**Background**

Research and teaching laboratories study how a robot can touch, nudge and hook light things close to people. They need a six-axis collaborative arm that carries a removable, trunk-like tool: a slender limb that curls and sways. The buyer is a specialist maker of laboratory robots that sells through dealers. Dealers install and repair the arm on site, so any joint must come off with hand tools.

**Goals**

- Reach 850 mm; payload 5 kg at the flange, tool included. At least 4 kg must remain with the trunk fitted.
- Repeatability ±0.1 mm.
- Arm joints reach at least 150°/s. Base and wrists turn at least 300° either way; the elbow folds at least 140° from straight.
- At rest the trunk's tip stands at least 300 mm ahead of the flange. It curls up and down through at least 150° in all, sways through at least 40°, and lifts 20 g.
- When power is cut, the arm holds itself after sinking no more than 30 mm at full reach. Each joint can then be freed by hand.

**Constraints**

- 600 a year; works cost at most 8,000 dollars.
- Mass at most 21 kg with the trunk.
- Supply 48 V, typically 200 W, from a separate control cabinet through one cable that enters the base from the side. The trunk has its own 5 V supply and serial lead.
- Base: four M8 screws on a 132 mm circle. Tool face: ISO 9409-1-50-4-M6.
- Arm sealed to IP54; the trunk works in dry rooms.
- The maker is a small machine builder with a foundry. It cannot heat-treat castings, and tooling must pay back within two years.

The designer's answer:

**What full reach asks of each joint**

I make the upper arm 425 mm and the forearm 392.25 mm. The flange can stand another 125 mm from the first wrist axis, so it reaches 943 mm from the shoulder. There 5 kg asks the shoulder for 5 × 9.81 × 0.943 = 46 N m, the elbow for 25 N m and wrist 1 for 6 N m, before the links' own weight.

Backlash decides the gear. A planetary gear with 3 arcminutes of play would let the flange wander 0.8 mm at that reach. Strain wave gears have next to none and leave a hole through the middle for wires. Each joint is therefore a hollow module: 101:1 gear, frameless motor, brake, two encoders and drive board. The second encoder reads the output itself.

**Three sizes, not two**

Base and shoulder take a size 25 gear and a 1.4 N m motor. The motor could give 1.4 × 101 × 0.8 = 113 N m, so the gear's 108 N m average is the limit. The wrists take size 14, limited to 11 N m.

The elbow falls between. The wrists' drive is far too weak. The large gear and motor would add 0.98 kg, which costs the shoulder 0.98 × 9.81 × 0.425 = 4.1 N m. I give the elbow a size 17 gear and a 0.6 N m motor, good for 0.6 × 101 × 0.8 = 48.5 N m. Bearings, brake wheel and encoder disc come from the wrists, which keeps down cost and dealers' stock. The elbow's full load is estimated at 45 N m, so its reserve is small.

**Holding on when the power goes**

A friction brake needs a magnet that overcomes its whole clamping force, 390 N on a large joint. Instead a spring drops a pin, whose collar lands between the six arms of a wheel on the motor shaft. The solenoid works against only 0.44 N of spring. Disc springs clamp the wheel, so that it slips at 1.55 N m, or 157 N m at the joint. That is below the large gear's momentary limit of 284 N m.

The price is free travel: at most a sixth of a turn of the motor, or 0.59° at the joint. Shoulder, elbow and wrist 1 together give 0.0104 × (943 + 518 + 125) = 16 mm. Four arms would give 25 mm, and leave only 5 of the 30 for the pin's drop time and slip.

A pin dropped at full speed would stress the arms of a large four-armed wheel to some 1,200 MPa. Two more arms add 27% to its inertia, which makes that 1,200 × √1.27 = 1,350 MPa, more than C45 steel bears. The large wheels are therefore cut from spring steel and sent out to be hardened to a strength of 1,700 MPa; they yield at about 1,500.

**Links that stay stiff**

The upper tube is 78 × 3 mm 6061-T6. At its bored ends the 150 N m peak makes only about 13 MPa, against 240 at yield, so stiffness sets the size: a 50 mm tube with the same wall would bend four times as much. The forearm tube is 75 × 2 mm. Both are bonded to turned end pieces, and a sunk screw locks each end.

**Housings without heat treatment**

Six housings and the elbow bend are A356, cast in gravity dies. A sand core forms the room that joins barrel and side port. At 284 N m the large barrel's thinnest wall, 3 mm round the gear, sees in bending a nominal 284,000 / (π × 56.5² × 3) = 9.4 MPa. As-cast metal yields at about 80, so it serves. Gear and front bearing are bored from the same side.

The base is forged, because turning it from 150 mm bar would make more than half into chips. Flanges and carriers are turned 6061-T6. The ABS caps are moulded, with die-cut gaskets. Each keyhole coupling's seam has a rubber ring whose lip closes the gap.

**A joint that comes off with a spanner**

Ten M4 screws hold each large coupling. They stand proud, enter keyholes and lock with a 10° twist. For 157 N m each must clamp 157 / 0.048 / 10 / 0.15 = 2.2 kN, or 250 MPa in the thread, which suits grade 10.9. The elbow uses twelve M3 screws and the wrists eight. A dog-point screw shuts the grease passage and clocks the coupling. At the shoulder's side port the ten screws hold a plain flange, under a screwed collar.

**Wires that twist instead of slip rings**

Supply and bus run from board to board through each joint's hardened tube, inside a PTFE liner. They are tied on both sides and twist between. On a large joint 124 mm take one full turn: 360 / 0.124 = 2,900°/m, against 2,990 allowed for AWG22. On a wrist 91.6 mm see 3,930 against 3,950 for AWG26. Both margins are thin; the 300° asked would need only 2,420 and 3,280.

**A trunk with its motors left behind**

Bellows would need air, which the brief does not supply. Servos at the hinges are simpler, but three 45 g servos beyond the lift hinge would ask 0.045 × 9.81 × (0.064 + 0.130 + 0.170) = 0.16 N m of it when stretched out. A standard 0.5 N m servo holds only a third of its stall torque, 0.17 N m, continuously. So four such servos sit in a hopper at the root and pull opposed 0.4 mm tendons through sheaths. Being hobby servos, they also serve the cost.

Five rigid lattice cells are hinged on four axles: lift, sway, curl and tip. Through its 1.5:1 sheave the lift has 0.17 × 1.5 × 0.8 = 0.2 N m continuously. With 20 g at 250 mm it needs 0.05 N m, which leaves 0.15 N m for the lattice itself. Struts shrink from 5 mm tube at the root to 2 mm rod at the end. The 19 nodes and 8 knuckles all differ; moulds for them would never pay back, so they are printed in PA12. The hopper has 4 mm plywood sides on beech posts, with moulded ABS corners.

**From bench to table**

Stator and front bearing go into the housing first, then shaft, carrier, gear and output flange. Brake, encoders and board follow from the cap end. The arm is built from the base outward; wires are plugged and tied before the caps close.

The trunk's cells are put together dry, then thin glue is run into the sockets. Four M3 screws, reached by a long bit past the lattice, take the whole trunk off. A dowel lets it fit one way only.

**Check against the brief**

- **Reach:** met, 943 mm from the shoulder axis.
- **Payload:** 5 kg by rating, not yet shown. The links' weight must be summed against the 108 − 46 = 62 N m left at the shoulder, and the forearm weighed for the elbow. A load standing far ahead of the flange is limited by wrist 1: 11 N m carries 5 kg at 224 mm from its axis, less the wrist's own weight.
- **Left with trunk:** 4.5 kg if the 5 kg hold, with the trunk estimated at 0.5 kg.
- **Repeatability:** to be tested.
- **Speed:** met, 180°/s at light load. At rated torque the large motors are wound to keep 2,600 rpm, or 2,600 × 6 / 101 = 154°/s. A winding for 2,400 rpm would give 143°/s and miss 150; theirs draws about 8% more current. The smaller motors' data must still show 150 × 101 / 6 = 2,525 rpm at rated torque.
- **Travel:** met by the bare arm, ±360° at base and wrists, 160° of elbow fold. With the trunk fitted, the hopper meets wrist 1 unless wrist 3 turns it aside; whether the buyer needs the full 300° then is still to be asked. Wire life is to be tested.
- **Trunk:** tip 336 mm ahead, met. Curl 70 + 60 + 60 = 190°, met. Sway 50°, but on an oblique axle, so the tip also moves fore and aft: at rest 0.82 × 50 = 41° goes sideways, against 40. That is too close to call; the path must be worked out with the trunk curled, and the swing widened if it falls short. Lifting 20 g: not shown until the lattice's own moment is summed against its 0.15 N m; sheath friction to be tested.
- **Power cut:** to be tested. Free travel gives 16 mm; the pin's drop time and slip on impact add to it. A pin dropped at full speed takes the large wheel's arms to nine tenths of their yield, so that blow must be tested too, and worked out for the smaller C45 wheels. At full speed a pin can skip over arms so close, so the boards short the motors' windings as power fails, until the joints stand still.
- **Freeing by hand:** only with the cap off, which takes a T10 driver. Whether that is quick enough for someone pinned is a question for the buyer. Wrists have no knob; there the pin's collar is lifted.
- **Hand-tool repair:** met, with a thin spanner through the seam or, at the shoulder's side port, under the collar.
- **Mass:** 18.9 kg estimated, met.
- **Supply:** 48 V through one side cable, met; 200 W typical, to be tested. Trunk on its own 5 V cord, met.
- **Mountings:** both met, four M8 on 132 mm and four M6 on 50 mm.
- **IP54:** to be tested; the shoulder's collar has no rubber ring. The flange under it is to be bedded in sealing compound, renewed at each repair; the assembly steps lack this so far.
- **Volume and tooling:** dies and moulds form housings and caps, printing the trunk's nodes. Payback must be costed over two years' 1,200 arms.
- **Works cost:** not costed; parts and labour must be added up against 8,000 dollars. The elbow's shared parts, hobby servos and plywood hopper serve it.

Two more weak spots remain. There is no torque sensor, so contact must be judged from motor current. Near people the controller caps speed, and stops when the current strays from what pose and load need; both limits are set by measuring contact forces against ISO/TS 15066, so work there is slower. The large housing may freeze late under its port, so the first castings are sectioned.

The large motors' winding, the brakes, the bedded flange and the controller's limits must all be proved on the first arm before release.

design.py (build123d, millimetres) builds the pieces and their assembly, and ends with product, the parts list, where each made piece names the folder of its shop programs. Part 1 of 4:

FILE: design.py
"""Six-axis collaborative arm, 850 mm reach and 5 kg payload, with a tendon-driven lattice trunk."""

import functools
import math
from types import SimpleNamespace

from build123d import *


# ---- Links and pose
SHOULDER_HEIGHT = 89.2
UPPER_ARM = 425
FOREARM = 392.25
WRIST_OFFSET = 109.15  # base axis to wrist 2, sideways
FLANGE_OFFSET = 82.3  # wrist 2 to the tool face
BASE_TURN = -78  # where the base's grease port looks
FOREARM_DROOP = 6

# ---- Joint modules. z is the joint's axis and points to the cap, x is the side port's axis; they cross at the origin.
LARGE = SimpleNamespace(
    name="Large", r=58, wall=4.5, out=65, port=71, end=-58, blend=11, rim=40, slant=19,
    cap_rows=((45, 18, 57.2), (52, 14, 55.5), (58, 10.5, 52.5), (62, 8.5, 47), (63.5, 8, 39)),  # height, slant, radius
    cap_screw_r=50, cap_screws=((45, 12), (135, 25), (225, 25), (315, 12)), boss_r=4,  # screws: angle, length
    m=4, couplers=10, coupler_length=12, lip=2,
    coupler_r=48, keyhole=9.6, twist=10, spigot_r=42.5, plate=3.5, grease_r=24, way_from=29,  # keyhole coupling
    gear=25, gear_r=55, race_r=45, teeth_r=32, face=-58, spline=11, seat=-24, hat=3,  # strain wave gear
    gear_screws=12, gear_screw_r=51, gear_screw_length=30, output_screw_r=37, output_screw_length=16,
    register_r=40.5, register=4, hat_ring=(94, 1), spline_ring=(66, 1),  # the gear's ground output pilot; its O-rings: bore, cord
    web=6, wave_m=3, wave_screw_r=14.75, wave_screw_length=12,  # wave generator's hub
    front=(35, 47, 7), rear=(30, 42, 7), ledge=1.5, seat_boss=(29, 3.5),  # bearings; the boss round the front one: radius, height
    bore_ring=(48.2, 2.3, 1.5), shaft_ring=(33.9, 2.3, 1.5),  # snap rings SB47 and SW35: groove, width, thickness
    shaft_bore=20, tail=25, nut=23, tube=(18, 1.5), seal=24,  # shaft, cable tube and the seal between them
    preload=(41.6, 35, 0.5, 2),  # wave washer behind the rear bearing: outside, inside, sheet, fitted height
    stator=85, stack=13, coil=5.5, stator_bore=63, stator_rim=2.2, rotor_bore=51, rotor_seat=10,  # frameless motor
    deck=13.5, top=17.5, pilot=3, carrier_r=45, ears=(60, 180, 300), ear_r=48, ear=4.5, ear_screw_length=12, post_r=39.5,  # bearing carrier
    clutch=(39.6, 25.5, 0.5, 1.3), clutch_discs=4, clutch_travel=0.35,  # disc springs: outside, inside, sheet, free height; 390 N, slips at 1.55 N m
    star=2, star_core=16, star_arm=(4.8, 2.4), star_blend=3, hub_r=20.5,  # brake wheel: thickness, core, an arm's root and tip; the springs' seat
    pin_r=30, pin="Brake pin", pin_stem=10.5, pin_stop=0.5,  # the pin drops onto its bush, so far over the carrier
    disc_r=25.5, lines=1000, magnet_r=17.25, chip_r=13.5, pole=1.5,  # encoders
    board_r=50, guide_r=6, motor_lead=270, lead_notch=9,  # board, its wire guide's bore, where the motor's leads rise
    sockets=dict(J1=(-4, 23, 90), J8=(4, 23, 90), J3=(19.5, 10, 90),  # x, y, turn: by the cable tube
                 J2=(29, 23, 0), J9=(31, 15, 0), J4=(31, -9.5, 270), J5=(22, -25.5, 90), J6=(-35, 13, 0), J7=(11, 35, 0), J11=(-11, -41, 180)),  # by the side port; motor, brake, encoder, thermistor
    free=dict(motor=82, thermistor=52, brake=20, encoder=40, J1=33, J8=32, J2=36, J9=30, J3=27, J4=33),  # free lengths of the leads
    solenoid=17, knob=True, motor_wire=("AWG16", 9.75, 2.1), port_way=((49, 0, 26), (51, 0, 16), (57, 0, 4)), tie=15, arch=22,  # see the brake and the wiring below
    gear_grams=(470, 110, 600, 130), motor_grams=(164, 168, 120),  # bearing ring, flexspline, toothed ring, wave generator; stator, windings, rotor
    motor_torque=1.4, gear_average=108, gear_peak=157, gear_shock=284, peak=150)  # N m
SMALL = SimpleNamespace(
    name="Small", r=38, wall=4, out=47, port=47.65, end=-41, blend=8, rim=26, slant=20,
    cap_rows=((30.5, 19, 37.5), (36, 15.5, 36), (41.2, 12, 33.3), (44.9, 9.5, 28.6), (46.7, 8.5, 18)),
    cap_screw_r=31, cap_screws=((60, 16), (180, 25), (300, 16)), boss_r=3.5,
    m=3, couplers=8, coupler_length=10, lip=1.5,
    coupler_r=29.5, keyhole=7.2, twist=13, spigot_r=25, plate=3, grease_r=13, way_from=22,
    gear=14, gear_r=35, race_r=27, teeth_r=18, face=-42, spline=8, seat=-18.5, hat=2.5,
    gear_screws=8, gear_screw_r=32, gear_screw_length=20, output_screw_r=21, output_screw_length=12,
    register_r=23.5, register=3.5, hat_ring=(57, 1), spline_ring=(37, 0.6),
    web=4, wave_m=2, wave_screw_r=8, wave_screw_length=8,
    front=(20, 27, 4), rear=(17, 26, 5), ledge=1, seat_boss=(16.5, 2.8),
    bore_ring=(27.8, 1.75, 1.2), shaft_ring=(19.2, 1.75, 1.2),  # SB27 and SW20
    shaft_bore=9.5, tail=14, nut=12, tube=(8, 1), seal=12,
    preload=(25.6, 21.4, 0.3, 1.4),
    stator=50, stack=8, coil=4, stator_bore=35, stator_rim=1.6, rotor_bore=26, rotor_seat=9,
    deck=7, top=10, pilot=2.5, carrier_r=26.5, ears=(80, 205, 280), ear_r=29.5, ear=3.5, ear_screw_length=10, post_r=22.5,
    clutch=(25.7, 14.3, 0.4, 0.9), clutch_discs=2, clutch_travel=0.35,  # 125 N, slips at 0.28 N m
    star=1.5, star_core=14.5, star_arm=(4, 4), star_blend=1.5, hub_r=11,
    pin_r=20.5, pin="Small brake pin", pin_stem=5.5, pin_stop=0,
    disc_r=16, lines=600, magnet_r=14.5, chip_r=11.25, pole=1.28,
    board_r=32.5, guide_r=2.75, motor_lead=325, lead_notch=5.5,
    sockets=dict(J1=(6.7, 18.8, 90), J3=(0, 8.7, 180), J10=(9, 7.3, 180), J2=(20.5, -6.8, 0), J4=(14, 15.7, 180), J5=(2.5, -23.9, 180), J6=(-15.5, 11.5, 180), J7=(-1.5, 15.7, 180)),
    free=dict(motor=60, brake=17, encoder=30, J1=25, J10=18, J2=20, J3=17, J4=31),
    solenoid=14, knob=False, motor_wire=("AWG22", 1.9, 1.3), port_way=((30.5, 0, 16), (34, 0, 4)), tie=8, arch=11,
    gear_grams=(150, 40, 180, 40), motor_grams=(40, 43, 33),
    motor_torque=0.25, gear_average=11, gear_peak=28, gear_shock=54, peak=28)
MEDIUM = SimpleNamespace(**vars(SMALL) | dict(  # the elbow: a stronger gear and motor round the wrists' bearings, brake wheel and encoders
    name="Medium", r=44, out=68, port=56, end=-62, blend=9, rim=28,
    cap_rows=((32.6, 19, 43.5), (37.5, 16, 42), (42, 13, 39.3), (45, 11.5, 34.8), (46.3, 11, 27)),
    cap_screw_r=37, cap_screws=((60, 12), (180, 20), (300, 12)),
    couplers=12, coupler_r=34.5, twist=11, spigot_r=30, grease_r=16, way_from=25,
    gear=17, gear_r=40, race_r=32, teeth_r=22, face=-62, spline=9, seat=-35.5, hat=3,
    gear_screws=12, gear_screw_r=37, gear_screw_length=25, output_screw_r=26, output_screw_length=14,
    register_r=28.5, hat_ring=(67, 1), spline_ring=(45, 0.8),
    stator=60, stack=13, coil=4.5, stator_bore=40, stator_rim=1.8, rotor_bore=30, rotor_seat=13,
    deck=-4, top=-1, carrier_r=31.5, ear_r=34.5, ear=4.5,
    clutch_discs=5,  # 315 N, slips at 0.7 N m
    board_r=38.5, lead_notch=7,
    sockets=dict(J10=(6.7, 18.8, 270), J3=(0, 8.7, 180), J2=(18.5, 8.8, 0), J4=(14, 17.5, 180), J5=(2.5, -26.5, 180), J6=(-15.5, 11.5, 180), J7=(-1.5, 15.7, 180)),
    free=dict(motor=75, brake=17, encoder=34, J10=27, J2=32, J3=18, J4=45),
    solenoid=17, knob=True, motor_wire=("AWG20", 4.5, 1.6), port_way=((38, 0, 20), (42, 0, 8)), tie=8, arch=20,
    gear_grams=(200, 55, 250, 55), motor_grams=(85, 80, 55),
    motor_torque=0.6, gear_average=51, gear_peak=70, gear_shock=143, peak=70))
BARREL = SimpleNamespace(**vars(MEDIUM) | dict(  # the forearm's barrel holds only wires, so its cap is shallow
    name="Barrel", rim=25, cap_screws=((60, 10), (180, 10), (300, 10)),
    cap_rows=((29.5, 20, 43.8), (30.7, 20, 42.7), (32, 20, 40), (33.1, 20, 35), (33.7, 20, 27))))
FROM_THE_WRISTS = ("front bearing inner", "front bearing outer", "rear bearing inner", "rear bearing outer", "bore ring", "shaft ring", "wave washer", "grease seal", "brake wheel",
                   "disc spring", "encoder shim", "encoder disc", "magnet ring", "inner plate", "wire guide", "grease screw", "coupling screw")  # the small pieces that the elbow takes
RATIO = 101  # flexspline held, toothed ring as output
GEAR_EFFICIENCY = 0.8
JOINT_SPEED = 180  # 3030 rpm; at their rated torque the large motors keep 2600
FIT, GEAR_FIT, COUPLING_FIT = 0.03, 0.015, 0.1  # clearance of a pilot, of the gear's ground pilots and of a coupling's spigot, on the diameter
BEARING_FIT, TUBE_FIT = 0.01, 0.03  # interference of a ground journal, and of the cable tube in its flange, on the diameter
NOSE_RELIEF = 0.1  # the shaft's nose passes the front bearing freely, and guides the rotor into the stator
RING_PLAY, O_RING_GROOVE = 0.05, (1.4, 0.75)  # of a snap ring in its groove; an O-ring's groove in cords: wide, deep
STRETCH = 0.015  # the rubber seam rings are moulded so much under size
BOND, TUBE_BOND = 0.05, 0.2  # clearance for retaining compound, and for the epoxy in the tubes' ends, on the diameter
SLIDE_FIT = 0.05  # clearance of the brake wheel and of its pin, on the diameter
LEAD = 0.5  # lead-in chamfer
SPIGOT = 6  # length of a coupling's spigot
GREASE_DEPTH, GREASE_D = 3.5, 2  # grease port behind the coupling face; its passage
GREASE_POINT = 1.5  # the port's screw ends in a dog point, which shuts the passage and clocks the coupling
SEAL_W, SEAL_LIP = 3, 0.2  # springless shaft seal, series G: width, lip's overlap
SEAM_LIP = (1.7, 0.2)  # the seam ring's lip: free height to the face that it wipes, and its overlap
TUBE_FOOT = 2 - SPIGOT  # where the cable tube stands in its flange
LINER, LINER_PLAY = 0.5, 0.6  # the wall of the cable tube's PTFE liner, and its room to grow when warm
GASKET, GASKET_SHEET = 0.8, 1  # as the cap's screws squeeze it, and as cut
CAP_WALL, CAP_BEAD, CAP_GRIP = 2.2, 3, 6  # grip: the cap screws' length in the housing
CAP_PADS, CAP_PAD, CAP_PAD_TOP = (145, 215), 17, 29  # raised panels on the small cap: angles, width, height
CAP_RIB = ((14, 38.3, 3.4), (26, 37.5, 2.9), (32, 36, 2.6))  # under its longest screw: height, radius, width
SPOT_FACE = 1  # flat at the mouth of each cap screw's thread
POST, INNER_PLATE, SPACER, BOARD = 12, 2, 5, 1.6  # the stack over the carrier
POST_STUD = 4.5
ENCODER_ANGLE, BRAKE_ANGLE = 90, 180
STAR_TOP, DISC_SEAT, HUB_SEAT, HUB_TOP = 3, 7.8, 8, 11.5  # heights over the carrier: brake wheel, encoder shim, the hub's shoulder, shaft's end
SHIM, DISC, HUB_COLLAR, SHIM_RIM, HUB_PITCH = 0.2, 0.6, 3, 4, 0.5  # collar and rim: beyond the shaft's radius
HUB_RELIEF, SPANNER_HOLE = (0.4, 1.2), (2, 2.5)  # behind the hub's thread: deep, wide; for its pin spanner: across, deep
LINE_PITCH = 0.153  # of the fork's mask, and within 1% of both discs where it reads them
MAGNET, MAGNET_HUB, MAGNET_GAP = 1.5, 4, 1.3  # the pole ring's thickness, its hub's length, its distance from the board (0.4 from the chip)
GUIDE, GUIDE_WALL, FINGER = 2, 1.2, (2, 3, 4)  # wire guide: its arm, its bush, the fingers that the wires are tied to (thick, wide, above the tie)
PORT_TIE, FINGER_RIB, FINGER_HEAD = 5, 5, 1.5  # over the board the wires are tied so high at the side port, and at the module's "tie" by the cable tube
DRAFT = 1  # of the small mouldings
PIN_LIFT, PIN_D, PIN_COLLAR_D, PIN_COLLAR = 3.5, 4, 9, 3  # lift: the collar over the carrier while the brake is off
PIN_BUSH, BUSH_OVER, BUSH_SEAT = (7, 8), 0.015, 6.98  # hardened bush DIN 179 A 4 x 7 x 8, ground to n6, and its reamed seat
PIN_STUD, PIN_FLOAT, CROSS_PIN, CROSS_PIN_AT = (3, 3.5), 0.25, 1, 2  # the pin hangs loosely in the plunger's head, so that only the carrier guides it
SOLENOID_D, PLUNGER_D, PLUNGER_HEAD, PLUNGER_DEPTH = 11, 4, 5, 10  # each module names its solenoid's length
SOLENOID_OHMS, SOLENOID_PULL = 40, (0.9, 6)  # N on 12 V at full stroke, and closed; on half of that it holds 1.5 N cold and 0.87 N at 100 C
ROD_D, KNOB, KNOB_OVER = 2, (9, 2), 5  # with the cap off, the knob on the plunger's rod frees the brake by hand; at a wrist the pin's collar lies open
BRAKE_SPRING = dict(wire=0.3, outer=6.8, active_coils=5, free_length=12.9, fitted_length=5.5)  # 0.23 N or more with the pin down, 0.44 lifted
BRACKET = (6, 15, 5.5)  # encoder bracket: radial, across, high
BRACKET_PITCH = 10.5
BRIDGE_W, BRIDGE_NOSE, BRIDGE_LEG, BRIDGE_PLAY = 30, 18.5, (29, 40), 0.5  # heat bridge under the large board's power stage: nose and leg from the axis
BRIDGE_SCREWS, BRIDGE_SEAT = ((-10, -35), (10, -35)), POST + INNER_PLATE + BRIDGE_PLAY
GAP_PAD, GAP_PAD_SQUEEZE = (13, 1.5), 0.2
BRIDGE_HEIGHT = POST + INNER_PLATE + SPACER - GAP_PAD[1] + GAP_PAD_SQUEEZE
ENCODER_PINS = {"+3V3": "red", "ENC_A": "yellow", "ENC_B": "green", "ENC_Z": "white", "GND": "black"}

# ---- Base, tubes, elbow and tool flange
BASE_D, BASE_FLANGE, BASE_FLOOR = 149, 8, 3
BASE_PCD, BASE_HOLE, BASE_DOWEL = 132, 8.5, 8
BASE_HEIGHT = SHOULDER_HEIGHT - LARGE.out
BASE_GRIP, BASE_SCREW = BASE_FLANGE - 1, 20
TABLE = BASE_SCREW - BASE_GRIP  # the table's face, over the tips of the four screws that go into it
GLAND_R, GLAND_Z, GLAND_D, BASE_CABLE = 56, 12 - BASE_HEIGHT, 16, 8.5
NOTCH_W, NOTCH_R, GLAND_SEAL = 36, 5.2, (20, 1)  # the notch's flat is wider than the gland's hexagon across its corners
BOLT_SEAT, BOLT_FLARE = 16, 60  # each seat's walls open so far to either side
EARTH_STUD, EARTH_LUG, STUD_LENGTH = (0, 28), 0.8, 12  # in the base's floor; a ring terminal's thickness
CLIP_D, CLIP_W, CLIP_BAND, CLIP_REACH, CLIP_X = 3, 10, 1.2, 9.5, 22  # the P-clip that holds the wires under the base's axis
CLIP_STUD = (CLIP_X, CLIP_REACH)
UPPER_D, FOREARM_D = 78, 75
TUBE_WALL, TUBE_SEAT = 2, 0.3  # seat: the step bored in a tube's end
UPPER_WALL = 3
COLLAR, COLLAR_ROUND, COLLAR_WALL = 8.5, 3.5, 1.3  # the smooth collar over the shoulder flange's screws
COLLAR_THREAD = (110, 1)  # it is screwed onto the flange's rim
ELBOW_COLLAR, ELBOW_COLLAR_EDGE = 4.5, 2.5  # at the elbow the collar is part of the flange: high at the tube, and at its edge
UPPER_FEET = (COLLAR - 2, MEDIUM.out + MEDIUM.end + ELBOW_COLLAR)  # where the tube begins, from the shoulder's port and from the elbow's
UPPER_PLUG, UPPER_BORE, ADAPTER_BORE = 25, 32, 20  # the flanges' plugs in the tube; radii of the ways through them and the wrist adapter
UPPER_LOCK = 12  # a sunk screw at the back clocks and locks each end of the tube
UPPER_LENGTH = UPPER_ARM - LARGE.port - MEDIUM.port - sum(UPPER_FEET)
FOREARM_STEP = LARGE.port + LARGE.out - MEDIUM.out + SMALL.out + SMALL.port - WRIST_OFFSET  # elbow's output face to the forearm's axis
BEND_NECK, BEND_SOCKET, BEND_BORE = 70, 20, 80
BEND_RING, BEND_WAY = 12, 36  # the solid ring under the coupling's screws; radius of the way into the tube
SLEEVE_CONE, SLEEVE_EDGE = 16, (3, 0.8)  # the bright sleeve between neck and tube: its cone's length, its rim's length and its nose's wall
ADAPTER_PLUG = (13, 33)  # from and to, behind the coupling face
FOREARM_GAP = SMALL.out + SMALL.end  # the seam at the wrist
FOREARM_LENGTH = FOREARM - SMALL.port - FOREARM_GAP - BEND_NECK + BEND_SOCKET
LOCK_WRIST, LOCK_ELBOW = 16, 5  # the screws that clock and lock the tube, from its end and from the bend's mouth
TOOL_LENGTH = FLANGE_OFFSET - SMALL.out
TOOL_D, TOOL_STEP, TOOL_PCD, TOOL_RECESS, TOOL_DOWEL = 63, 6.5, 50, 31.5, 6  # ISO 9409-1-50-4-M6
TOOL_ROUND, TOOL_SEAM_AT, TOOL_SEAM = 2.5, 8, (0.5, 0.3)  # the flange's round shoulder; its fine seam, from the joint, wide and deep, is a groove in one piece
TOOL_ROOM, TOOL_GRIP = 23, 6.5
TOOL_BOARD_R, TOOL_BOARD_SCREWS, TOOL_BOARD_WASHER = 23.5, ((0, -19.5), (0, 19.5)), 1.6
TIE_HOLE, TIE_PITCH, TOOL_TIE, ADAPTER_TIE = 2.8, 6, 6, 9.5  # a cable tie goes through two holes in the tool board, and in the wrist adapter's neck
TOOL_SOCKETS = dict(J1=(11, 11.5, 0), J2=(11, -10.5, 0), J3=(-9, 0, 270))
TOOL_PINS = {"AI2": "white", "AI3": "brown", "DI1": "green", "DI0": "yellow", "+24V": "grey", "DO1": "pink", "DO0": "blue", "GND": "red"}  # the M8 socket, from pin 1
SOCKET_R, SOCKET_Z, SOCKET_FLAT = 36.5, -16, 14

# ---- Hopper. x to the right, y up, z forward from the tool face. It is a funnel with three like sides; its sizes are taken in the mouth.
TRUNK_ADAPTER, BACK_PANEL, PANEL = 4, 6, 4
BACK = TRUNK_ADAPTER + BACK_PANEL
TRUNK_ADAPTER_D, MOUNT_R, MOUNT_ANGLES = 80, 36, (65, 335, 175, 205)  # four screws take the whole trunk off; a long bit reaches each past the lattice
DOWEL_LENGTH = 14  # it goes on into the back panel, so that the trunk fits one way only
MOUTH, HOPPER_R, FLARE = 80, 65, 0.22  # the panels' inner faces lie so far from the funnel's axis, and come nearer toward the back
FUNNEL = Pos(0, 5)  # that axis lies a little above the flange's
CORNERS = {"right": 30, "left": 150, "foot": 270}
CORNER_R, CORNER_POST, POST_END = 114, 14, 70  # a post's outer face, its thickness, and where it ends behind its corner piece
CORNER_REACH, CORNER_FROM, CORNER_WALL, CORNER_BOSS = 98, 64, 4, 9  # the grey corner pieces: inner edge, back edge, wall, and the strut's boss
CORNER_SOCKET, BOSS_SLOT, BOSS_SPREAD = (5.2, 10), 3, 1.12  # across and deep; the boss widens so much toward its foot, for draft
PANEL_SCREWS, POST_SCREW = (24, 54), 4  # how far forward the panels are screwed to the posts; the back panel's screws, from a post's outer face
PILOT = {2.2: 1.6, 2.9: 2}  # in wood
FRAME_SHEET, FRAME_WEB, FRAME_FOOT, FRAME_FRONT, FRAME_LIP = 2, -18, 24, 126, 24  # the servo frame is bent to a Z: its web's left face, its foot's end, its lip's front face and width
FRAME_SIDE = ((-6.5, BACK), (-6.5, 44), (7, 110), (7, FRAME_FRONT), (82, FRAME_FRONT), (82, 88), (68.5, 83), (54.5, 18), (54.5, BACK))  # y, z; ahead of the mouth it rises over the rim
FRAME_SCREWS = ((-4, 0), (-4, 46), (17, 0))
SERVO_PLACES = ((62, 104, 1), (40, 56, 1), (25, 80, -1), (14, 32, -1))  # each output's y and z, and whether it is the case's upper end; no tendon meets a spool ahead of it
ADJUSTER_OUT = 3  # the adjusters stand so far out of the frame's lip
SERVO_CASE, SERVO_EARS, SERVO_PITCH, SERVO_AXIS = (40.5, 20), (54.5, 2.5), (48, 10), 10  # the standard size
SERVO_UP, SERVO_DOWN, SERVO_BOSS, SERVO_SPLINE = 10, 27, (13, 2), (5.8, 3.5)
HORN_HUB, HORN_ARMS, HORN_TOP = 8.6, (14, 5, 2), 1.2  # the servo's own double horn, clipped short
SERVO_PLAY, LEAD_NOTCH = 0.5, (4.4, 2.5)  # in its window; a notch passes its lead
SERVO_MID = SERVO_CASE[0] / 2 - SERVO_AXIS
SERVO_TOP = SERVO_UP + SERVO_BOSS[1] + SERVO_SPLINE[1]
SPOOL_D, TENDON, SHEATH = 8, 0.4, 1.4  # the spool on the tendon's middle; one sheath with two bores carries a hinge's two tendons
ANCHOR = (1.5, 3)  # a steel pin glued across each groove, which the tendons' spliced eyes go round
SPOOL_GROOVE, SPOOL_WASHER = (3.7, 5.1), (12, 1)  # over the servo's spline; a washer is the spool's second flange
SPOOL_Z = SERVO_TOP + sum(SPOOL_GROOVE) / 2
SERVO_STALL, SERVO_SPEED, SHEATH_EFFICIENCY = 0.5, 300, 0.8
BREAKOUT = ((-25, -8), (-25, -41), (-11.5, -68), (11.5, -68), (25, -41), (25, -8))
BREAKOUT_HOLES, BREAKOUT_SPACER = ((-21, -27), (21, -27), (-14, -51), (14, -51)), 12
LAMP = (-18, -12.5)
SERVO_HEADERS, SERVO_HEADER_Y, BREAKOUT_SOCKETS = (10, 3.5, -3.5, -10), -13.5, dict(J1=(16.5, -39, 90), J6=(18, -14.5, 90))
CORD_D, CORD_Z = 4, 76.5

# ---- Lattice. Each node: its centre, and the nodes that its struts come from. A knuckle ("A1k") turns on the axle beside its node.
# Every cell is a chain of tetrahedra. It is put together dry, so that they set the nodes' turn, and thin glue is then run into the sockets.
STRUT_SIZES, AXLE_SIZES = (5, 4, 3, 2, 2), (5, 4, 3, 3)  # cell by cell, from the root
STRUT_WALL, STRUT_ROD, STRUT_STEP = 0.5, 2, 2  # the struts are tubes, but for the thinnest
NODE_WALL, SOCKET_GRIP = 1, 3  # a socket grips so much more than its strut's diameter
GLUE_PLAY, RUN_PLAY = 0.15, 0.3
ROOTS = {"left": (-87, 65, 85), "right": (87, 65, 85), "foot": (0, -100, 85.5), "roof": (-45, 62, MOUTH)}
NODES = {
    "A3": ((0, -34, 140), ("foot",)),
    "A1": ((-52, 41, 225), ("roof", "left", "A3")),
    "A2": ((52, 41, 225), ("right", "A3")),
    "B2": ((31, -2, 224), ("A2k", "A1k")),
    "A4": ((-22, -13, 239), ("A1k", "B2")),
    "B1": ((27, 8, 306), ("A1k", "A2k", "B2")),
    "B3": ((-1, -48, 241), ("A4k", "B1k")),
    "D1": ((-21, -66, 288), ("B1k", "B3", "A4k")),
    "D3": ((23, -64, 250), ("B3", "D1")),
    "D2": ((38, -66, 288), ("B1k", "A4k", "D3")),
    "E3": ((21, -96, 275), ("D2k", "D1k")),
    "E1": ((-22, -98, 307), ("D1k", "E3")),
    "E2": ((30, -97, 318), ("D2k", "E3", "D1k")),
    "F1": ((-7, -126, 291), ("E1k", "E2k")),
    "F2": ((26, -136, 343), ("E2k", "E1k", "F1")),
    "F3": ((25, -144, 283), ("F1", "F2", "E2k")),
    "G2": ((56, -165, 308), ("F2", "F3", "E2k")),
    "G1": ((3, -163, 307), ("F3", "F2", "G2")),
    "G3": ((31, -170, 336), ("F2", "G1", "G2")),
}
FLAT_ARMS = {("A1k", "A4"): (30, 12), ("A1k", "B1"): (26, 9), ("A2k", "B2"): (24, 10), ("A2", "right"): (28, 10), ("A4", "A1k"): (20, 10), ("B3", "A4k"): (24, 12)}  # long and broad
LINK_SHEET, LINK_BREADTH, LINK_TAB, LINK_TONGUE = 1.5, (14, 8), (14, 24), (16, 30)  # the broad link: at the roof and at its node; its tab; its tongue, from the node's centre
HINGES = {"trunk lift": ("A1", "A2", (-45, 25)), "trunk sway": ("A4", "B1", (-25, 25)), "trunk curl": ("D2", "D1", (-25, 35)), "trunk tip": ("E2", "E1", (-25, 35))}
AXLE_SOCKETS = {"A1": 8, "A2": 8, "A4": 6, "B1": 15, "D2": 7, "D1": 9, "E2": 6.5, "E1": 5.5}  # so long that each knuckle clears its node's struts
KNUCKLES = ((5.5, 17.5), (3.5, 3.5), (3.5, 3.5), (3.5, 3.5))  # each hinge's hubs: from the knuckle's centre toward its node, and away from it
SHEAVES = ((12, 0), (10, 5), (10, 0.5), (10, 4))  # each hinge's sheave on the tendon's middle, and the neck that keeps it clear of its knuckle's struts
SHEAVE_W, SHEAVE_FLANGE, SHEAVE_RIM = 3, 1, 0.7
EYES, EYE = (("mast", 0), ("B2", 4.2), ("D3", 3.7), ("E3", 3.7)), (4, 1)  # the piece in which each sheath ends, and how far beside its centre; the eye's length and bore
AXLE_WALL = 1  # the cross bar is a tube, the other axles are rods
SHEATH_WAYS = ((), (((2, 8, 186), (0.8, -0.5, 0.3)), ((43, -8, 210), (0, 0, 1))),  # place and heading
               (((-12, 8, 186), (0.3, -0.7, 0.6)), ((18, -55, 224), (0.4, -0.7, 0.6))), (((-15, 3, 183), (0.3, -0.7, 0.6)), ((18, -80, 234), (0.3, -0.8, 0.5))))
MAST_X, MAST_D, MAST_LENGTH, MAST_FOOT, MAST_EAR = -14, 2.5, 46, 6, 13  # the foot's width; its ear lies so far behind the cross bar
SENSOR = (29.5, 13, 13.5)

PITCH = {2: 0.4, 2.5: 0.45, 3: 0.5, 4: 0.7, 6: 1, 8: 1.25}
CLEAR = {2: 2.4, 3: 3.4, 4: 4.5, 6: 6.6}
HEAD_D = {2: 3.8, 3: 5.5, 4: 7, 8: 13}
UP = (Align.CENTER, Align.CENTER, Align.MIN)
DOWN = (Align.CENTER, Align.CENTER, Align.MAX)

for s in (LARGE, MEDIUM, BARREL, SMALL):
    s.port_r = s.r - 0.5
    s.seam = s.out + s.end
    s.hub = s.out + s.face  # coupling face to the gear's output face
    s.front_top = s.seat + s.front[2]
    s.floor = s.front_top + s.ledge
    s.nose = s.front[0] - NOSE_RELIEF
    s.stack_z = s.floor + 1 + s.coil
    s.shaft_end = s.face + s.spline + 1
    s.rear_z = s.top - s.ledge - s.preload[3] - s.rear[2]
    s.hub_z = STAR_TOP + s.clutch[3] + (s.clutch_discs - 1) * s.clutch[2] - s.clutch_travel  # over the carrier
    s.grease_screw = 4 * round((s.port_r - s.spigot_r) / 4)
    s.rated = min(s.gear_average, s.motor_torque * RATIO * GEAR_EFFICIENCY)
    s.plate_z = s.top + POST
    s.board_z = s.plate_z + INNER_PLATE + SPACER
    s.tube_end = s.board_z - MAGNET_GAP - 0.6
    s.tube_length = s.tube_end + s.out - TUBE_FOOT
    s.tube_grip = s.hub - TUBE_FOOT
    s.tube_bore = s.tube[0] - 2 * s.tube[1]
    s.liner_length = s.tube_length - LINER_PLAY
    s.liner_stop = (s.tube_bore - LINER) / 2  # the liner stands proud of the metal at both ends
    s.stroke = PIN_LIFT - s.pin_stop
    s.notch_r = s.post_r + 3.5
    s.star_r = s.pin_r - PIN_D / 2 - 0.5
    s.bracket_r = s.pin_r - 0.5 + BRACKET[0] / 2
    s.lead_r = (s.stator / 2 - s.stator_rim + s.stator_bore / 2 + 1.3) / 2


def polar(r, angle, z=0):
    return Vector(r * math.cos(math.radians(angle)), r * math.sin(math.radians(angle)), z)


def tan(angle):
    return math.tan(math.radians(angle))


def between(count):
    """Angles of a screw circle that leaves the x axis free."""
    return [(k + 0.5) * 360 / count for k in range(count)]


def circle_of(r, angles, z=0):
    return [polar(r, a, z) for a in angles]


def corners(profile):
    """A profile's corners (r, z); a third number chamfers that corner."""
    points = []
    for k, p in enumerate(profile):
        if len(p) == 2:
            points.append(p)
            continue
        for q in (profile[k - 1], profile[(k + 1) % len(profile)]):
            share = p[2] / math.dist(p[:2], q[:2])
            points.append((p[0] + (q[0] - p[0]) * share, p[1] + (q[1] - p[1]) * share))
    return points


def outline(points, plane=Plane.XY):
    return plane * Face(Wire.make_polygon([(p[0], p[1], 0) for p in map(tuple, points)]))


def half_section(profile):
    return outline(corners(profile), Plane.XZ)


def ring(inner, outer, low, high, edge=0):
    return [(r, z, edge) if edge else (r, z) for r, z in ((inner, low), (outer, low), (outer, high), (inner, high))]


def turned(profile):
    with BuildPart() as piece:
        revolve(half_section(profile))
    return piece.part


def facing(at, way):
    return Location(Plane(at, z_dir=way))


def bore(places, d, depth):
    """Holes that run from each place against its z."""
    with Locations(*places):
        Cylinder(d / 2, depth, align=DOWN, mode=Mode.SUBTRACT)


def thread_depths(m, grip):
    """Depth of the thread and of its core hole, for a screw that goes in by grip."""
    return grip + 2 * PITCH[m], grip + 4 * PITCH[m]


def tapped(places, m, grip):
    thread, core = thread_depths(m, grip)
    bore(places, m, thread)
    bore(places, m - PITCH[m], core)


# ---- Housing and cap
def slanted(z, slant):
    return Plane((0, 0, z), x_dir=(1, 0, tan(slant)), z_dir=(-tan(slant), 0, 1))


def slanted_circle(z, slant, r):
    """The section of an upright cylinder on a slanted plane."""
    return Face(Wire([Edge.make_ellipse(r / math.cos(math.radians(slant)), r, slanted(z, slant))]))


def cap_screw_places(s, above=0):
    return [p + (0, 0, s.rim + p.X * tan(s.slant) + above) for p in circle_of(s.cap_screw_r, [a for a, _ in s.cap_screws])]


def post_places(s, z):
    return circle_of(s.post_r, (0, 120, 240), z)


def port_of(s):
    """A coupling's frame: z out of the face that holds the screws, x toward the grease port."""
    return Location(Plane((s.port, 0, 0), x_dir=(0, 0, 1), z_dir=(1, 0, 0)))


def coupler_grip(s):
    return s.coupler_length - s.plate - 0.5


def grease_port(s):
    return facing((s.port_r, 0, -GREASE_DEPTH), (1, 0, 0))


def spigot_hole(s):
    """Where the grease screw's point enters a spigot."""
    return facing((s.spigot_r, 0, -GREASE_DEPTH), (1, 0, 0))


def coupling_seat(s, at=Location()):
    """Pilot bore, screw circle and grease port, the same on every piece that carries a joint's output flange."""
    revolve(at * half_section([(0, 0), (s.spigot_r + LEAD, 0), (s.spigot_r, -LEAD), (s.spigot_r, -SPIGOT - 0.5), (0, -SPIGOT - 0.5)]), at.z_axis, mode=Mode.SUBTRACT)
    tapped([at * Pos(p) for p in circle_of(s.coupler_r, between(s.couplers))], s.m, coupler_grip(s))
    bore([at * grease_port(s) * Pos(0, 0, 2)], 3, s.port_r - s.spigot_r + 3)


@functools.cache
def tee(name):
    """Barrel and side port with their blend, longer than the housing at all three ends."""
    s = next(s for s in (LARGE, MEDIUM, SMALL) if s.name == name)
    with BuildPart() as body:
        Cylinder(s.r, 4 * s.r, rotation=(0, 0, 180))
        with BuildSketch(Plane((0, 0, 0), x_dir=(0, 0, -1), z_dir=(1, 0, 0))):
            Circle(s.port_r)
        extrude(amount=s.port + 22)
        fillet(body.edges().filter_by(GeomType.BSPLINE), s.blend)
    return body.part


def room_plan(s):
    """The barrel's bore, with a boss for each cap screw."""
    with BuildSketch() as plan:
        Circle(s.r - s.wall)
        with Locations(*[Rot(0, 0, a) * Pos(s.cap_screw_r + 5, 0) for a, _ in s.cap_screws]):
            SlotCenterToCenter(10, 2 * s.boss_r, mode=Mode.SUBTRACT)
        fillet([v for v in plan.vertices() if abs(math.hypot(v.X, v.Y) - s.r + s.wall) < 0.01 and abs(v.Y) > 0.01], 2.2)
    return plan.sketch


def housing_room(s):
    """The cored room under the cap and the cable way to the side port."""
    with BuildPart() as way:
        with BuildSketch(Plane.YZ.offset(s.way_from)):
            Circle(s.spigot_r - 2)
        extrude(amount=s.port)
        revolve(half_section([(0, -s.r), (s.r + 1, -s.r), (s.r + 1, s.seat + 3.5 * s.m, 3), (s.stator / 2 + 4, s.seat + 3.5 * s.m, 3), (s.stator / 2 + 4, s.deck + 1.5, 1), (0, s.deck + 1.5)]), mode=Mode.SUBTRACT)
    with BuildPart() as room:
        extrude(Pos(0, 0, s.deck + 1.5) * room_plan(s), 2 * s.r)
        fillet(room.edges().group_by(Axis.Z)[0], 2)
        add(way.part)
    return room.part


def gear_bore(s):
    """Gear and front bearing sit in bores made from the same side; a ledge and a snap ring hold the bearing both ways."""
    (boss, high), seat, groove, low = s.seat_boss, s.front[1] / 2, s.bore_ring[0] / 2, s.seat - s.bore_ring[2] - RING_PLAY
    return [(0, s.end), (s.gear_r + LEAD, s.end), (s.gear_r, s.end + LEAD), (s.gear_r, s.seat), (boss, s.seat), (boss, s.seat - high), (seat, s.seat - high, 0.3),
            (seat, low), (groove, low), (groove, s.seat), (seat, s.seat), (seat, s.front_top), (seat - 1.2, s.front_top), (seat - 1.2, s.floor), (0, s.floor)]


def motor_bore(s):
    r, coils = (s.stator + BOND) / 2, s.stator / 2 - 1
    return [(0, s.floor), (coils, s.floor), (coils, s.stack_z), (r, s.stack_z), (r, s.deck - 0.3), (r + 0.3, s.deck), (0, s.deck)]


def eared_disc(s, play, corner=3.2):
    with BuildSketch() as plan:
        Circle(s.carrier_r + play)
        with Locations(*[Rot(0, 0, a) * Pos(s.ear_r - 5, 0) for a in s.ears]):
            SlotCenterToCenter(10, 2 * (s.ear + play))
        fillet([v for v in plan.vertices() if abs(math.hypot(v.X, v.Y) - s.carrier_r - play) < 0.01 and abs(v.Y) > 0.01], corner - play)
    return plan.sketch


def cap_threads(s, at=Location()):
    bore([at * Pos(p) for p in cap_screw_places(s, SPOT_FACE)], 4, 2 * SPOT_FACE)
    tapped([at * Pos(p) for p in cap_screw_places(s)], 3, CAP_GRIP)


def housing(s):
    with BuildPart() as case:
        add(tee(s.name))
        split(bisect_by=slanted(s.rim, s.slant), keep=Keep.BOTTOM)
        split(bisect_by=Plane.XY.offset(s.end))
        split(bisect_by=Plane.YZ.offset(s.port), keep=Keep.BOTTOM)
        add(housing_room(s), mode=Mode.SUBTRACT)
        revolve(half_section(gear_bore(s)), mode=Mode.SUBTRACT)
        revolve(half_section(motor_bore(s)), mode=Mode.SUBTRACT)
        extrude(Pos(0, 0, s.deck) * eared_disc(s, 0.5), 4, mode=Mode.SUBTRACT)  # the carrier's seat
        tapped([facing(p, (0, 0, -1)) for p in circle_of(s.gear_screw_r, between(s.gear_screws), s.seat)], s.m, s.gear_screw_length + s.face + s.spline - s.seat)
        tapped(circle_of(s.ear_r, s.ears, s.deck), s.m, s.ear_screw_length + s.deck - s.top)
        cap_threads(s)
        coupling_seat(s, port_of(s))
    return case.part


def cap_rim(s):
    return s.rim + GASKET / math.cos(math.radians(s.slant))


def cap_seats(s):
    return [p + (0, 0, length - CAP_GRIP) for p, (_, length) in zip(cap_screw_places(s), s.cap_screws)]


def cap_relief(s):
    """Two raised panels and a rib on the low side."""
    with BuildPart() as relief:
        with BuildSketch(Plane.XY.offset(CAP_RIB[0][0])):
            with Locations(*[Rot(0, 0, a) * Pos(s.r, 0) for a in CAP_PADS]):
                Rectangle(14, CAP_PAD + 2)
            Circle(s.r + 0.3, mode=Mode.INTERSECT)
        extrude(amount=CAP_PAD_TOP - CAP_RIB[0][0], taper=3)
        for z, r, width in CAP_RIB:
            with BuildSketch(Plane((3 - r, 0, z))):
                RectangleRounded(6, width, 1)
        loft(ruled=True)
        split(bisect_by=slanted(cap_rim(s) + 1, s.slant))
    return relief.part


def cap_outside(s):
    z = cap_rim(s)
    with BuildPart() as dome:
        loft([slanted_circle(z, s.slant, s.r + 0.5), slanted_circle(z + CAP_BEAD, s.slant, s.r + 0.45), slanted_circle(*s.cap_rows[0])], ruled=True)
        loft([slanted_circle(*row) for row in s.cap_rows])
        if s is SMALL:
            add(cap_relief(s))
        for seat, (a, _) in zip(cap_seats(s), s.cap_screws):  # a scallop for each screw
            with BuildSketch(Plane(seat + polar(4, a), x_dir=polar(1, a), z_dir=(0, 0, 1))):
                SlotCenterToCenter(8, 6.6)
            extrude(amount=25, taper=-2, mode=Mode.SUBTRACT)
    return dome.part


def cap_inside(s, below=1):
    """The room in the cap, with the screws' holes."""
    rows = [(z - CAP_WALL * drop, slant, r - CAP_WALL * step) for (z, slant, r), drop, step in zip(s.cap_rows[1:], (0.3, 0.65, 0.95, 1), (0.9, 0.9, 0.55, 0.1))]
    with BuildPart() as room:
        loft([slanted_circle(*row) for row in [(cap_rim(s) - below, s.slant, s.r - CAP_WALL), *rows]])
        for seat, (a, length) in zip(cap_seats(s), s.cap_screws):
            with BuildSketch(Plane(seat + polar(5, a, 1 - length), x_dir=polar(1, a), z_dir=(0, 0, 1))):
                SlotCenterToCenter(10, 6.6)
            extrude(amount=length - 2, taper=-1, mode=Mode.SUBTRACT)
            with BuildSketch(Plane(seat + polar(5, a, -2), x_dir=polar(1, a), z_dir=(0, 0, 1))):
                SlotCenterToCenter(10, 9)
            extrude(amount=25, taper=-2, mode=Mode.SUBTRACT)
            with Locations(seat):
                Cone(CLEAR[3] / 2 + length * tan(0.6), CLEAR[3] / 2, length, align=DOWN)
    return room.part


def cap(s):
    with BuildPart() as lid:
        add(cap_outside(s))
        add(cap_inside(s), mode=Mode.SUBTRACT)
    return lid.part


def gasket(s):
    stretch = 1 / math.cos(math.radians(s.slant))
    holes = [(p.X * stretch + GASKET_SHEET * tan(s.slant) / 2, p.Y) for p in cap_screw_places(s)]
    with BuildPart() as seal:
        with BuildSketch():
            Ellipse((s.r + 0.3) * stretch, s.r + 0.3)
            Ellipse((s.r - s.wall) * stretch, s.r - s.wall, mode=Mode.SUBTRACT)
            with Locations(*holes):
                Circle(5)
                Circle(1.9, mode=Mode.SUBTRACT)
        extrude(amount=GASKET_SHEET)
    return seal.part


# ---- Output side, in the coupling's frame
def keyholes(s):
    """Tracks that take the screws' heads at one end and lock with a twist."""
    with BuildSketch() as tracks:
        for a in between(s.couplers):
            SlotArc(Edge.make_circle(s.coupler_r, start_angle=a, end_angle=a + s.twist), CLEAR[s.m])
        with Locations(*circle_of(s.coupler_r, [a + s.twist for a in between(s.couplers)])):
            Circle(s.keyhole / 2)
    return tracks.sketch


def coupling_plate(s, band=1):
    """Spigot, bright lip and the seat of a band so thick."""
    spigot, step = s.spigot_r - COUPLING_FIT / 2, s.gear_r - band
    return [(spigot, -SPIGOT, LEAD), (spigot, 0), (s.port_r, 0, 0.3), (s.port_r, s.lip), (step, s.lip), (step, s.plate, 0.3)]


def output_flange_profile(s):
    """Its collar goes over the gear's output pilot, and the cable tube is pressed into its bore."""
    tube, way, top = s.tube[0] / 2, s.liner_stop, s.hub + s.register
    return [(way + 1.5, -SPIGOT), *coupling_plate(s), (s.spigot_r, s.plate), (s.spigot_r, top), (s.register_r, top, 0.3), (s.register_r, s.hub),
            (tube, s.hub, LEAD), (tube, TUBE_FOOT), (way, TUBE_FOOT), (way, 1.5 - SPIGOT)]


def output_screw_seat(s):
    return s.m + 0.5 - SPIGOT


def output_flange(s):
    with BuildPart() as flange:
        revolve(half_section(output_flange_profile(s)))
        extrude(keyholes(s), s.plate, mode=Mode.SUBTRACT)
        screws = [facing(p, (0, 0, -1)) for p in circle_of(s.output_screw_r, between(s.gear_screws), -SPIGOT)]
        bore(screws, CLEAR[s.m], SPIGOT + s.hub)
        bore(screws, HEAD_D[s.m] + 0.5, output_screw_seat(s) + SPIGOT)
        bore([spigot_hole(s)], GREASE_D, s.spigot_r - s.grease_r + 1.5)
        bore([(s.grease_r, 0, s.hub)], GREASE_D + 0.5, s.hub + GREASE_DEPTH)
    return flange.part


def slide_ring_profile(s):
    # It is slit with a knife, and comes off to let a thin spanner in (2.5 thick, at the wrists 2); drawn closed
    inner, outer, top = s.gear_r - 1.04, s.gear_r - 0.1, s.out + s.end + 1.5
    return [(inner, s.lip), (outer, s.lip), (outer, top, 0.2), (inner, top, 0.2)]


def seam_ring_profile(s):
    """A thin lip leans outward against the housing's end, and keeps water and grit out of the seam."""
    inner, face = round((s.gear_r - 0.1) * (1 - STRETCH), 1), s.out + s.end
    top, tip = face - SEAM_LIP[0], face + SEAM_LIP[1]
    return [(inner, s.lip, 0.3), (s.r, s.lip, 0.3), (s.r, top), (inner + 2, top), (s.r - 0.1, tip - 0.75), (s.r - 0.6, tip), (inner, top)]


def cable_tube_profile(s, stock=0):
    """Only its foot is ground to the press size; the rest slips through the seal and into the magnet ring, led by the long chamfer."""
    inner, foot, slip = s.tube_bore / 2, (s.tube[0] + TUBE_FIT) / 2 + stock, (s.tube[0] - GEAR_FIT) / 2
    side = [(foot, s.tube_length, 0.4 + foot - slip)] if stock else [(foot, s.tube_grip), (slip, s.tube_grip), (slip, s.tube_length, 0.4)]
    return [(inner, 0, 0.2), (foot, 0, 0.3 + stock), *side, (inner, s.tube_length, 0.2)]


def tube_liner(s):
    """The wires twist in it; it is caught between the flange's shoulder and the magnet ring's lip."""
    return turned(ring(s.tube_bore / 2 - LINER, s.tube_bore / 2, 0, s.liner_length))


# ---- Motor shaft, carrier, brake and encoder, in the module's frame
def shoulder(bearing):
    return bearing[0] / 2 + 1.2

def shaft_profile(s, stock=0):
    """Stock is left on nose, journals and tail, which are ground in one setting; the end is threaded for the encoder hub."""
    front, rear, rotor = (s.front[0] + BEARING_FIT) / 2 + stock, (s.rear[0] + BEARING_FIT) / 2 + stock, (s.rotor_bore - BOND) / 2
    nose, tail, journal = s.nose / 2 + stock, (s.tail - GEAR_FIT) / 2 + stock, s.seat - s.seat_boss[1]
    collar, star, end, seat = s.stack_z - 2, s.top + STAR_TOP - s.star, s.top + HUB_TOP, s.shaft_end + SEAL_W
    return [(s.shaft_bore / 2, seat), (s.seal / 2, seat), (s.seal / 2, s.shaft_end, 0.3), (nose, s.shaft_end, 0.3 + stock), (nose, journal - 1), (front, journal), (front, s.front_top),
            (shoulder(s.front), s.front_top), (shoulder(s.front), collar - 2), (s.rotor_bore / 2 + 1.5, collar - 2), (s.rotor_bore / 2 + 1.5, collar), (rotor, collar),
            (rotor, collar + s.rotor_seat, LEAD), (shoulder(s.rear), collar + s.rotor_seat), (shoulder(s.rear), s.rear_z), (rear, s.rear_z), (rear, star, 0.3 + stock), (tail, star),
            (tail, s.top + HUB_SEAT, 0.2 + stock), (s.nut / 2, s.top + HUB_SEAT), (s.nut / 2, end, 0.3), (s.shaft_bore / 2, end, 0.3)]


def shaft_grooves(s):
    """For the snap ring, and behind the thread: diameter, from, to."""
    return (s.shaft_ring[0], s.seat - s.shaft_ring[2] - RING_PLAY, s.seat), (s.nut - 2 * HUB_RELIEF[0], s.top + HUB_SEAT, s.top + HUB_SEAT + HUB_RELIEF[1])


def motor_shaft(s):
    with BuildPart() as shaft:
        revolve(half_section(shaft_profile(s)))
        for d, low, high in shaft_grooves(s):
            revolve(half_section(ring(d / 2, d / 2 + 1, low, high)), mode=Mode.SUBTRACT)
        tapped([facing(p, (0, 0, -1)) for p in circle_of(s.wave_screw_r, between(4), s.shaft_end)], s.wave_m, s.wave_screw_length - s.web)
    return shaft.part


def carrier_profile(s):
    """Its pilot fits the bored stator seat H7/g6; the rear bearing's outer ring slides in it against a wave washer."""
    seat, spigot, rim = (s.rear[1] + FIT) / 2, (s.stator + BOND - FIT) / 2, s.ear_r + s.ear + 0.5
    return [(seat, s.rear_z, LEAD), (seat + 2.5, s.rear_z), (seat + 2.5, s.deck - s.pilot), (spigot, s.deck - s.pilot, 0.3), (spigot, s.deck), (rim, s.deck), (rim, s.top),
            (seat - 1.2, s.top), (seat - 1.2, s.top - s.ledge), (seat, s.top - s.ledge)]


def lead_slot(s):
    """The way of the motor's leads."""
    with BuildSketch() as slot:
        with PolarLocations(s.lead_r + 10, 1, s.motor_lead):
            SlotCenterToCenter(20, 9)
    return slot.sketch


def carrier_plan(s):
    with BuildSketch() as plan:
        add(eared_disc(s, 0))
        add(lead_slot(s), mode=Mode.SUBTRACT)
    return plan.sketch


def carrier(s):
    thick = s.top - s.rear_z
    with BuildPart() as plate:
        revolve(half_section(carrier_profile(s)))
        extrude(Pos(0, 0, s.rear_z) * carrier_plan(s), thick, mode=Mode.INTERSECT)
        bore(circle_of(s.ear_r, s.ears, s.top), CLEAR[s.m], thick)
        bore(post_places(s, s.top), 3, thick)
        bore([polar(s.pin_r, BRAKE_ANGLE, s.top)], BUSH_SEAT if s is LARGE else PIN_D, thick)
        bore(bracket_screws(s, s.top), 2, thick)
        if s is LARGE:
            bore(bridge_screws(s.top), 3, thick)
    return plate.part


def bracket_place(s):
    return Rot(0, 0, ENCODER_ANGLE) * Pos(s.bracket_r, 0, s.top)


def bracket_screws(s, z):
    return [(bracket_place(s) * Pos(0, side * BRACKET_PITCH / 2, z - s.top)).position for side in (-1, 1)]


def brake_wheel(s, stock=0):
    """Free on the shaft; disc springs press it against a shoulder, so that it holds the load but slips at the gear's peak torque."""
    # The large wheel is light, and its long arms spring: at full speed it strikes the pin with 0.14 J and 0.9 kN
    (root, tip), start = s.star_arm, s.star_core - 2
    with BuildPart() as wheel:
        with BuildSketch() as plan:
            Circle(s.star_core)
            with PolarLocations(0, 6, 30):  # at rest the pin's collar drops midway between two arms
                Polygon((start, -root / 2), (s.star_r, -tip / 2), (s.star_r, tip / 2), (start, root / 2), align=None)
            fillet([v for v in plan.vertices() if math.hypot(v.X, v.Y) > s.star_r], 1)
            fillet([v for v in plan.vertices() if abs(math.hypot(v.X, v.Y) - s.star_core) < 0.01 and abs(v.Y) > 0.01], s.star_blend)
            Circle((s.tail + SLIDE_FIT) / 2 - stock, mode=Mode.SUBTRACT)
        extrude(amount=s.star)
    return wheel.part


def hub_profile(s):
    r, collar = s.tail / 2, s.tail / 2 + HUB_COLLAR - BOND / 2
    return [(r, s.hub_z, 0.1), (s.hub_r, s.hub_z, 0.3), (s.hub_r, DISC_SEAT), (collar, DISC_SEAT), (collar, HUB_TOP, 0.3), (s.nut / 2, HUB_TOP), (s.nut / 2, HUB_SEAT), (r, HUB_SEAT)]


def spanner_holes(s):
    return circle_of((s.nut + s.tail) / 4 + HUB_COLLAR / 2, (0, 180), HUB_TOP)


def encoder_hub(s):
    """Centred on the shaft's tail and screwed tight against its shoulder, which sets the disc springs' travel."""
    with BuildPart() as hub:
        revolve(half_section(hub_profile(s)))
        bore(spanner_holes(s), *SPANNER_HOLE)
    return hub.part


def make_encoder_bracket():
    with BuildPart() as block:
        with BuildSketch():
            RectangleRounded(*BRACKET[:2], 1)
            with GridLocations(0, BRACKET_PITCH, 1, 2):
                Circle(CLEAR[2] / 2, mode=Mode.SUBTRACT)
        extrude(amount=BRACKET[2])
    return block.part


def deck_plan(s, r, centre):
    """Inner plate and drive board: notches pass the cap's bosses and the leads."""
    with BuildSketch() as plan:
        Circle(r)
        if r > s.cap_screw_r - s.boss_r:
            with Locations(*[Rot(0, 0, a) * Pos(s.cap_screw_r - s.boss_r + 4.6, 0) for a, _ in s.cap_screws]):
                RectangleRounded(10, 12, 2, mode=Mode.SUBTRACT)
        for angle, reach, width in ((0, s.notch_r, 9), (ENCODER_ANGLE, s.bracket_r - 2.5, 7), (s.motor_lead, s.lead_r - 1, s.lead_notch)):
            with PolarLocations(reach + 15, 1, angle):
                RectangleRounded(30, width, 2.5, mode=Mode.SUBTRACT)
        with Locations(*post_places(s, 0)):
            Circle(1.6, mode=Mode.SUBTRACT)
        Circle(centre / 2, mode=Mode.SUBTRACT)
    return plan.sketch


def inner_plate(s):
    with BuildPart() as plate:
        extrude(deck_plan(s, s.carrier_r + 0.5, 2 * s.magnet_r + 1), INNER_PLATE)
        bore([polar(s.pin_r, BRAKE_ANGLE, INNER_PLATE)], 6, INNER_PLATE)  # M6 x 0.5, for the solenoid
        if s is LARGE:
            with BuildSketch():  # a notch passes the heat bridge's leg
                with Locations((0, BRIDGE_PLAY - BRIDGE_LEG[0])):
                    RectangleRounded(BRIDGE_W + 2 * BRIDGE_PLAY, s.carrier_r, 1, align=(Align.CENTER, Align.MAX))
            extrude(amount=INNER_PLATE, mode=Mode.SUBTRACT)
    return plate.part


def bridge_screws(z):
    return [Vector(*p, z) for p in BRIDGE_SCREWS]


def heat_bridge_plan():
    with BuildSketch() as plan:
        with Locations((0, -BRIDGE_NOSE)):
            RectangleRounded(BRIDGE_W, BRIDGE_LEG[1] - BRIDGE_NOSE, 1, align=(Align.CENTER, Align.MAX))
        add(lead_slot(LARGE), mode=Mode.SUBTRACT)
    return plan.sketch


def make_heat_bridge():
    """It takes the power stage's heat from a soft pad under the board to the carrier, and so to the housing: about 5 K a watt."""
    with BuildPart() as bridge:
        extrude(heat_bridge_plan(), BRIDGE_HEIGHT)
        Box(BRIDGE_W, 2 * BRIDGE_LEG[0], BRIDGE_SEAT, align=UP, mode=Mode.SUBTRACT)  # its nose reaches over the inner plate
        bore(bridge_screws(BRIDGE_HEIGHT), CLEAR[3], BRIDGE_HEIGHT)
        bore(bridge_screws(BRIDGE_HEIGHT), HEAD_D[3] + 0.5, BRIDGE_HEIGHT - BRIDGE_SEAT)
    return bridge.part


def make_gap_pad():
    with BuildPart() as pad:
        Box(BRIDGE_W, *GAP_PAD, align=(Align.CENTER, Align.MAX, Align.MIN))
    return pad.part


def drive_board(s):
    with BuildPart() as board:
        extrude(deck_plan(s, s.board_r, 2 * (s.guide_r + GUIDE_WALL) + RUN_PLAY), BOARD)
        with BuildSketch():  # a slot passes the solenoid
            with PolarLocations(s.pin_r + 15, 1, BRAKE_ANGLE):
                SlotCenterToCenter(30, SOLENOID_D + 1)
        extrude(amount=BOARD, mode=Mode.SUBTRACT)
    return board.part


def finger_places(s):
    """The inner faces of the wire guide's two fingers: at the cable tube, and at the notch toward the side port."""
    return s.guide_r, s.notch_r + RUN_PLAY


def fingers(s):
    """The middle of each finger's top."""
    return [Vector(x + FINGER[0] / 2, 0, tie + FINGER[2]) for x, tie in zip(finger_places(s), (s.tie, PORT_TIE))]


def wire_guide(s):
    """Under one of the board's screws: it lines the board's hole and notch, and the wires are tied to its fingers, so that no twist or pull reaches their plugs."""
    thick, wide, _ = FINGER
    r, low = s.guide_r + GUIDE_WALL, -BOARD - 0.4
    with BuildPart() as guide:
        with BuildSketch():
            Circle(r + 1)
            Rectangle(finger_places(s)[1] + thick, wide + 2, align=(Align.MIN, Align.CENTER))
            with Locations((s.post_r, 0)):
                Circle(3.5)
                Circle(CLEAR[3] / 2, mode=Mode.SUBTRACT)
        extrude(amount=GUIDE)
        with BuildSketch():
            Circle(r)
            with Locations((fingers(s)[1].X, 0)):
                Rectangle(thick, wide + 2)
        extrude(amount=low, taper=DRAFT)
        for top in fingers(s):
            with BuildSketch(Plane((top.X, 0, GUIDE))):
                Rectangle(thick, wide)
            extrude(amount=top.Z - GUIDE, taper=DRAFT)
            with Locations(top):
                Box(thick, wide + 2, FINGER_HEAD, align=DOWN)
        for z, reach, width in ((GUIDE, FINGER_RIB, 1.4), (s.tie - 2, 0.5, 1)):  # a rib behind the tall finger
            with BuildSketch(Plane((fingers(s)[0].X, 0, z))):
                Rectangle(reach, width, align=(Align.MIN, Align.CENTER))
        loft(ruled=True)
        revolve(half_section([(0, low), (s.guide_r + 0.2, low), (s.guide_r - 0.1, GUIDE), (0, GUIDE)]), mode=Mode.SUBTRACT)
    return guide.part


def brake_pin_profile(s, stock=0):
    stem, stud, top = (PIN_D - SLIDE_FIT) / 2 + stock, PIN_STUD[0] / 2, PIN_COLLAR + PIN_STUD[1]
    return [(0, -s.pin_stem), (stem, -s.pin_stem, 0.3 + stock), (stem, 0), (PIN_COLLAR_D / 2, 0, 0.3), (PIN_COLLAR_D / 2, PIN_COLLAR, 0.3), (stud, PIN_COLLAR), (stud, top, 0.3), (0, top)]


def brake_pin_eye():
    return facing((PIN_STUD[0] / 2, 0, PIN_COLLAR + CROSS_PIN_AT - PIN_FLOAT), (1, 0, 0))


def brake_pin(s):
    with BuildPart() as pin:
        revolve(half_section(brake_pin_profile(s)))
        bore([brake_pin_eye()], CROSS_PIN + 2 * PIN_FLOAT, PIN_STUD[0])
    return pin.part


def make_pin_bush():
    """The large joints' pin keeps 7.5 of its stem in it when lifted."""
    r, length = (PIN_BUSH[0] + BUSH_OVER) / 2, PIN_BUSH[1]
    return turned([(PIN_D / 2, -length), (r, -length, LEAD), (r, 0), (PIN_D / 2, 0, 0.3)])


def make_brake_spring():
    return turned(ring(BRAKE_SPRING["outer"] / 2 - BRAKE_SPRING["wire"], BRAKE_SPRING["outer"] / 2, 0, BRAKE_SPRING["fitted_length"]))


# ---- Base, links and tool flange, each in its coupling's frame
def base_profile():
    s, z = LARGE, -BASE_HEIGHT
    return [(0, z), (BASE_D / 2, z, LEAD), (BASE_D / 2, z + BASE_FLANGE), (s.port_r, z + BASE_FLANGE + 6), (s.port_r, 0, 0.3), (s.spigot_r, 0, LEAD), (s.spigot_r, z + BASE_FLOOR, 1), (0, z + BASE_FLOOR)]


def base_bolts():
    return circle_of(BASE_PCD / 2, between(4), BASE_GRIP - BASE_HEIGHT)


def base_dowels():
    return circle_of(BASE_PCD / 2 - 6, (90, 270), -BASE_HEIGHT)


def bolt_seat():
    """On the x axis: a round root behind the bolt's head, and two walls that open to the rim."""
    apex = Vector(BASE_PCD / 2 - BOLT_SEAT / 2 / math.sin(math.radians(BOLT_FLARE)), 0)
    with BuildSketch() as seat:
        Polygon(apex, apex + polar(BASE_D / 4, -BOLT_FLARE), apex + polar(BASE_D / 4, BOLT_FLARE), align=None)
        fillet(seat.vertices().sort_by(Axis.X)[0], BOLT_SEAT / 2)
    return seat.sketch


def base_studs(z):
    return [Vector(*p, z) for p in (EARTH_STUD, CLIP_STUD)]


def make_base():
    with BuildPart() as base:
        revolve(half_section(base_profile()))
        coupling_seat(LARGE)
        with BuildSketch(Plane.XY.offset(base_bolts()[0].Z)):  # seats of the bolts' heads
            add([Rot(0, 0, a) * bolt_seat() for a in between(4)])
        extrude(amount=10, mode=Mode.SUBTRACT)
        bore(base_bolts(), BASE_HOLE, BASE_FLANGE)
        bore([facing(p, (0, 0, -1)) for p in base_dowels()], BASE_DOWEL, 8)
        with BuildSketch():  # notch and flat for the cable's gland
            with Locations((-GLAND_R - 20, 0)):
                RectangleRounded(40, NOTCH_W, NOTCH_R)
        extrude(amount=-BASE_HEIGHT, mode=Mode.SUBTRACT)
        bore([facing((-GLAND_R, 0, GLAND_Z), (-1, 0, 0))], GLAND_D, 16)
        bore(base_studs(BASE_FLOOR - BASE_HEIGHT), 4, BASE_FLOOR)
    return base.part


def tube_seat(d, wall=TUBE_WALL):
    return d / 2 - wall + TUBE_SEAT


def upper_tube_profile():
    r, seat, deep = UPPER_D / 2, tube_seat(UPPER_D, UPPER_WALL), UPPER_PLUG + 1
    return [(seat, 0, LEAD), (r, 0), (r, UPPER_LENGTH), (seat, UPPER_LENGTH, LEAD), (seat, UPPER_LENGTH - deep), (r - UPPER_WALL, UPPER_LENGTH - deep), (r - UPPER_WALL, deep), (seat, deep)]


def upper_lock(z, angle=90):
    return facing(polar(UPPER_D / 2, angle, z), polar(1, angle))


def upper_tube_holes():
    return [upper_lock(z) for z in (UPPER_LOCK, UPPER_LENGTH - UPPER_LOCK)]


def make_upper_tube():
    with BuildPart() as tube:
        revolve(half_section(upper_tube_profile()))
        bore(upper_tube_holes(), 3.1, 4)
    return tube.part


def upper_plug(foot):
    plug = tube_seat(UPPER_D, UPPER_WALL) - TUBE_BOND / 2
    return [(UPPER_D / 2, foot), (plug, foot), (plug, foot + UPPER_PLUG, 1), (UPPER_BORE, foot + UPPER_PLUG, 1)]


def flange_locks():
    return [upper_lock(foot + UPPER_LOCK, angle) for foot, angle in zip(UPPER_FEET, (90, 270))]
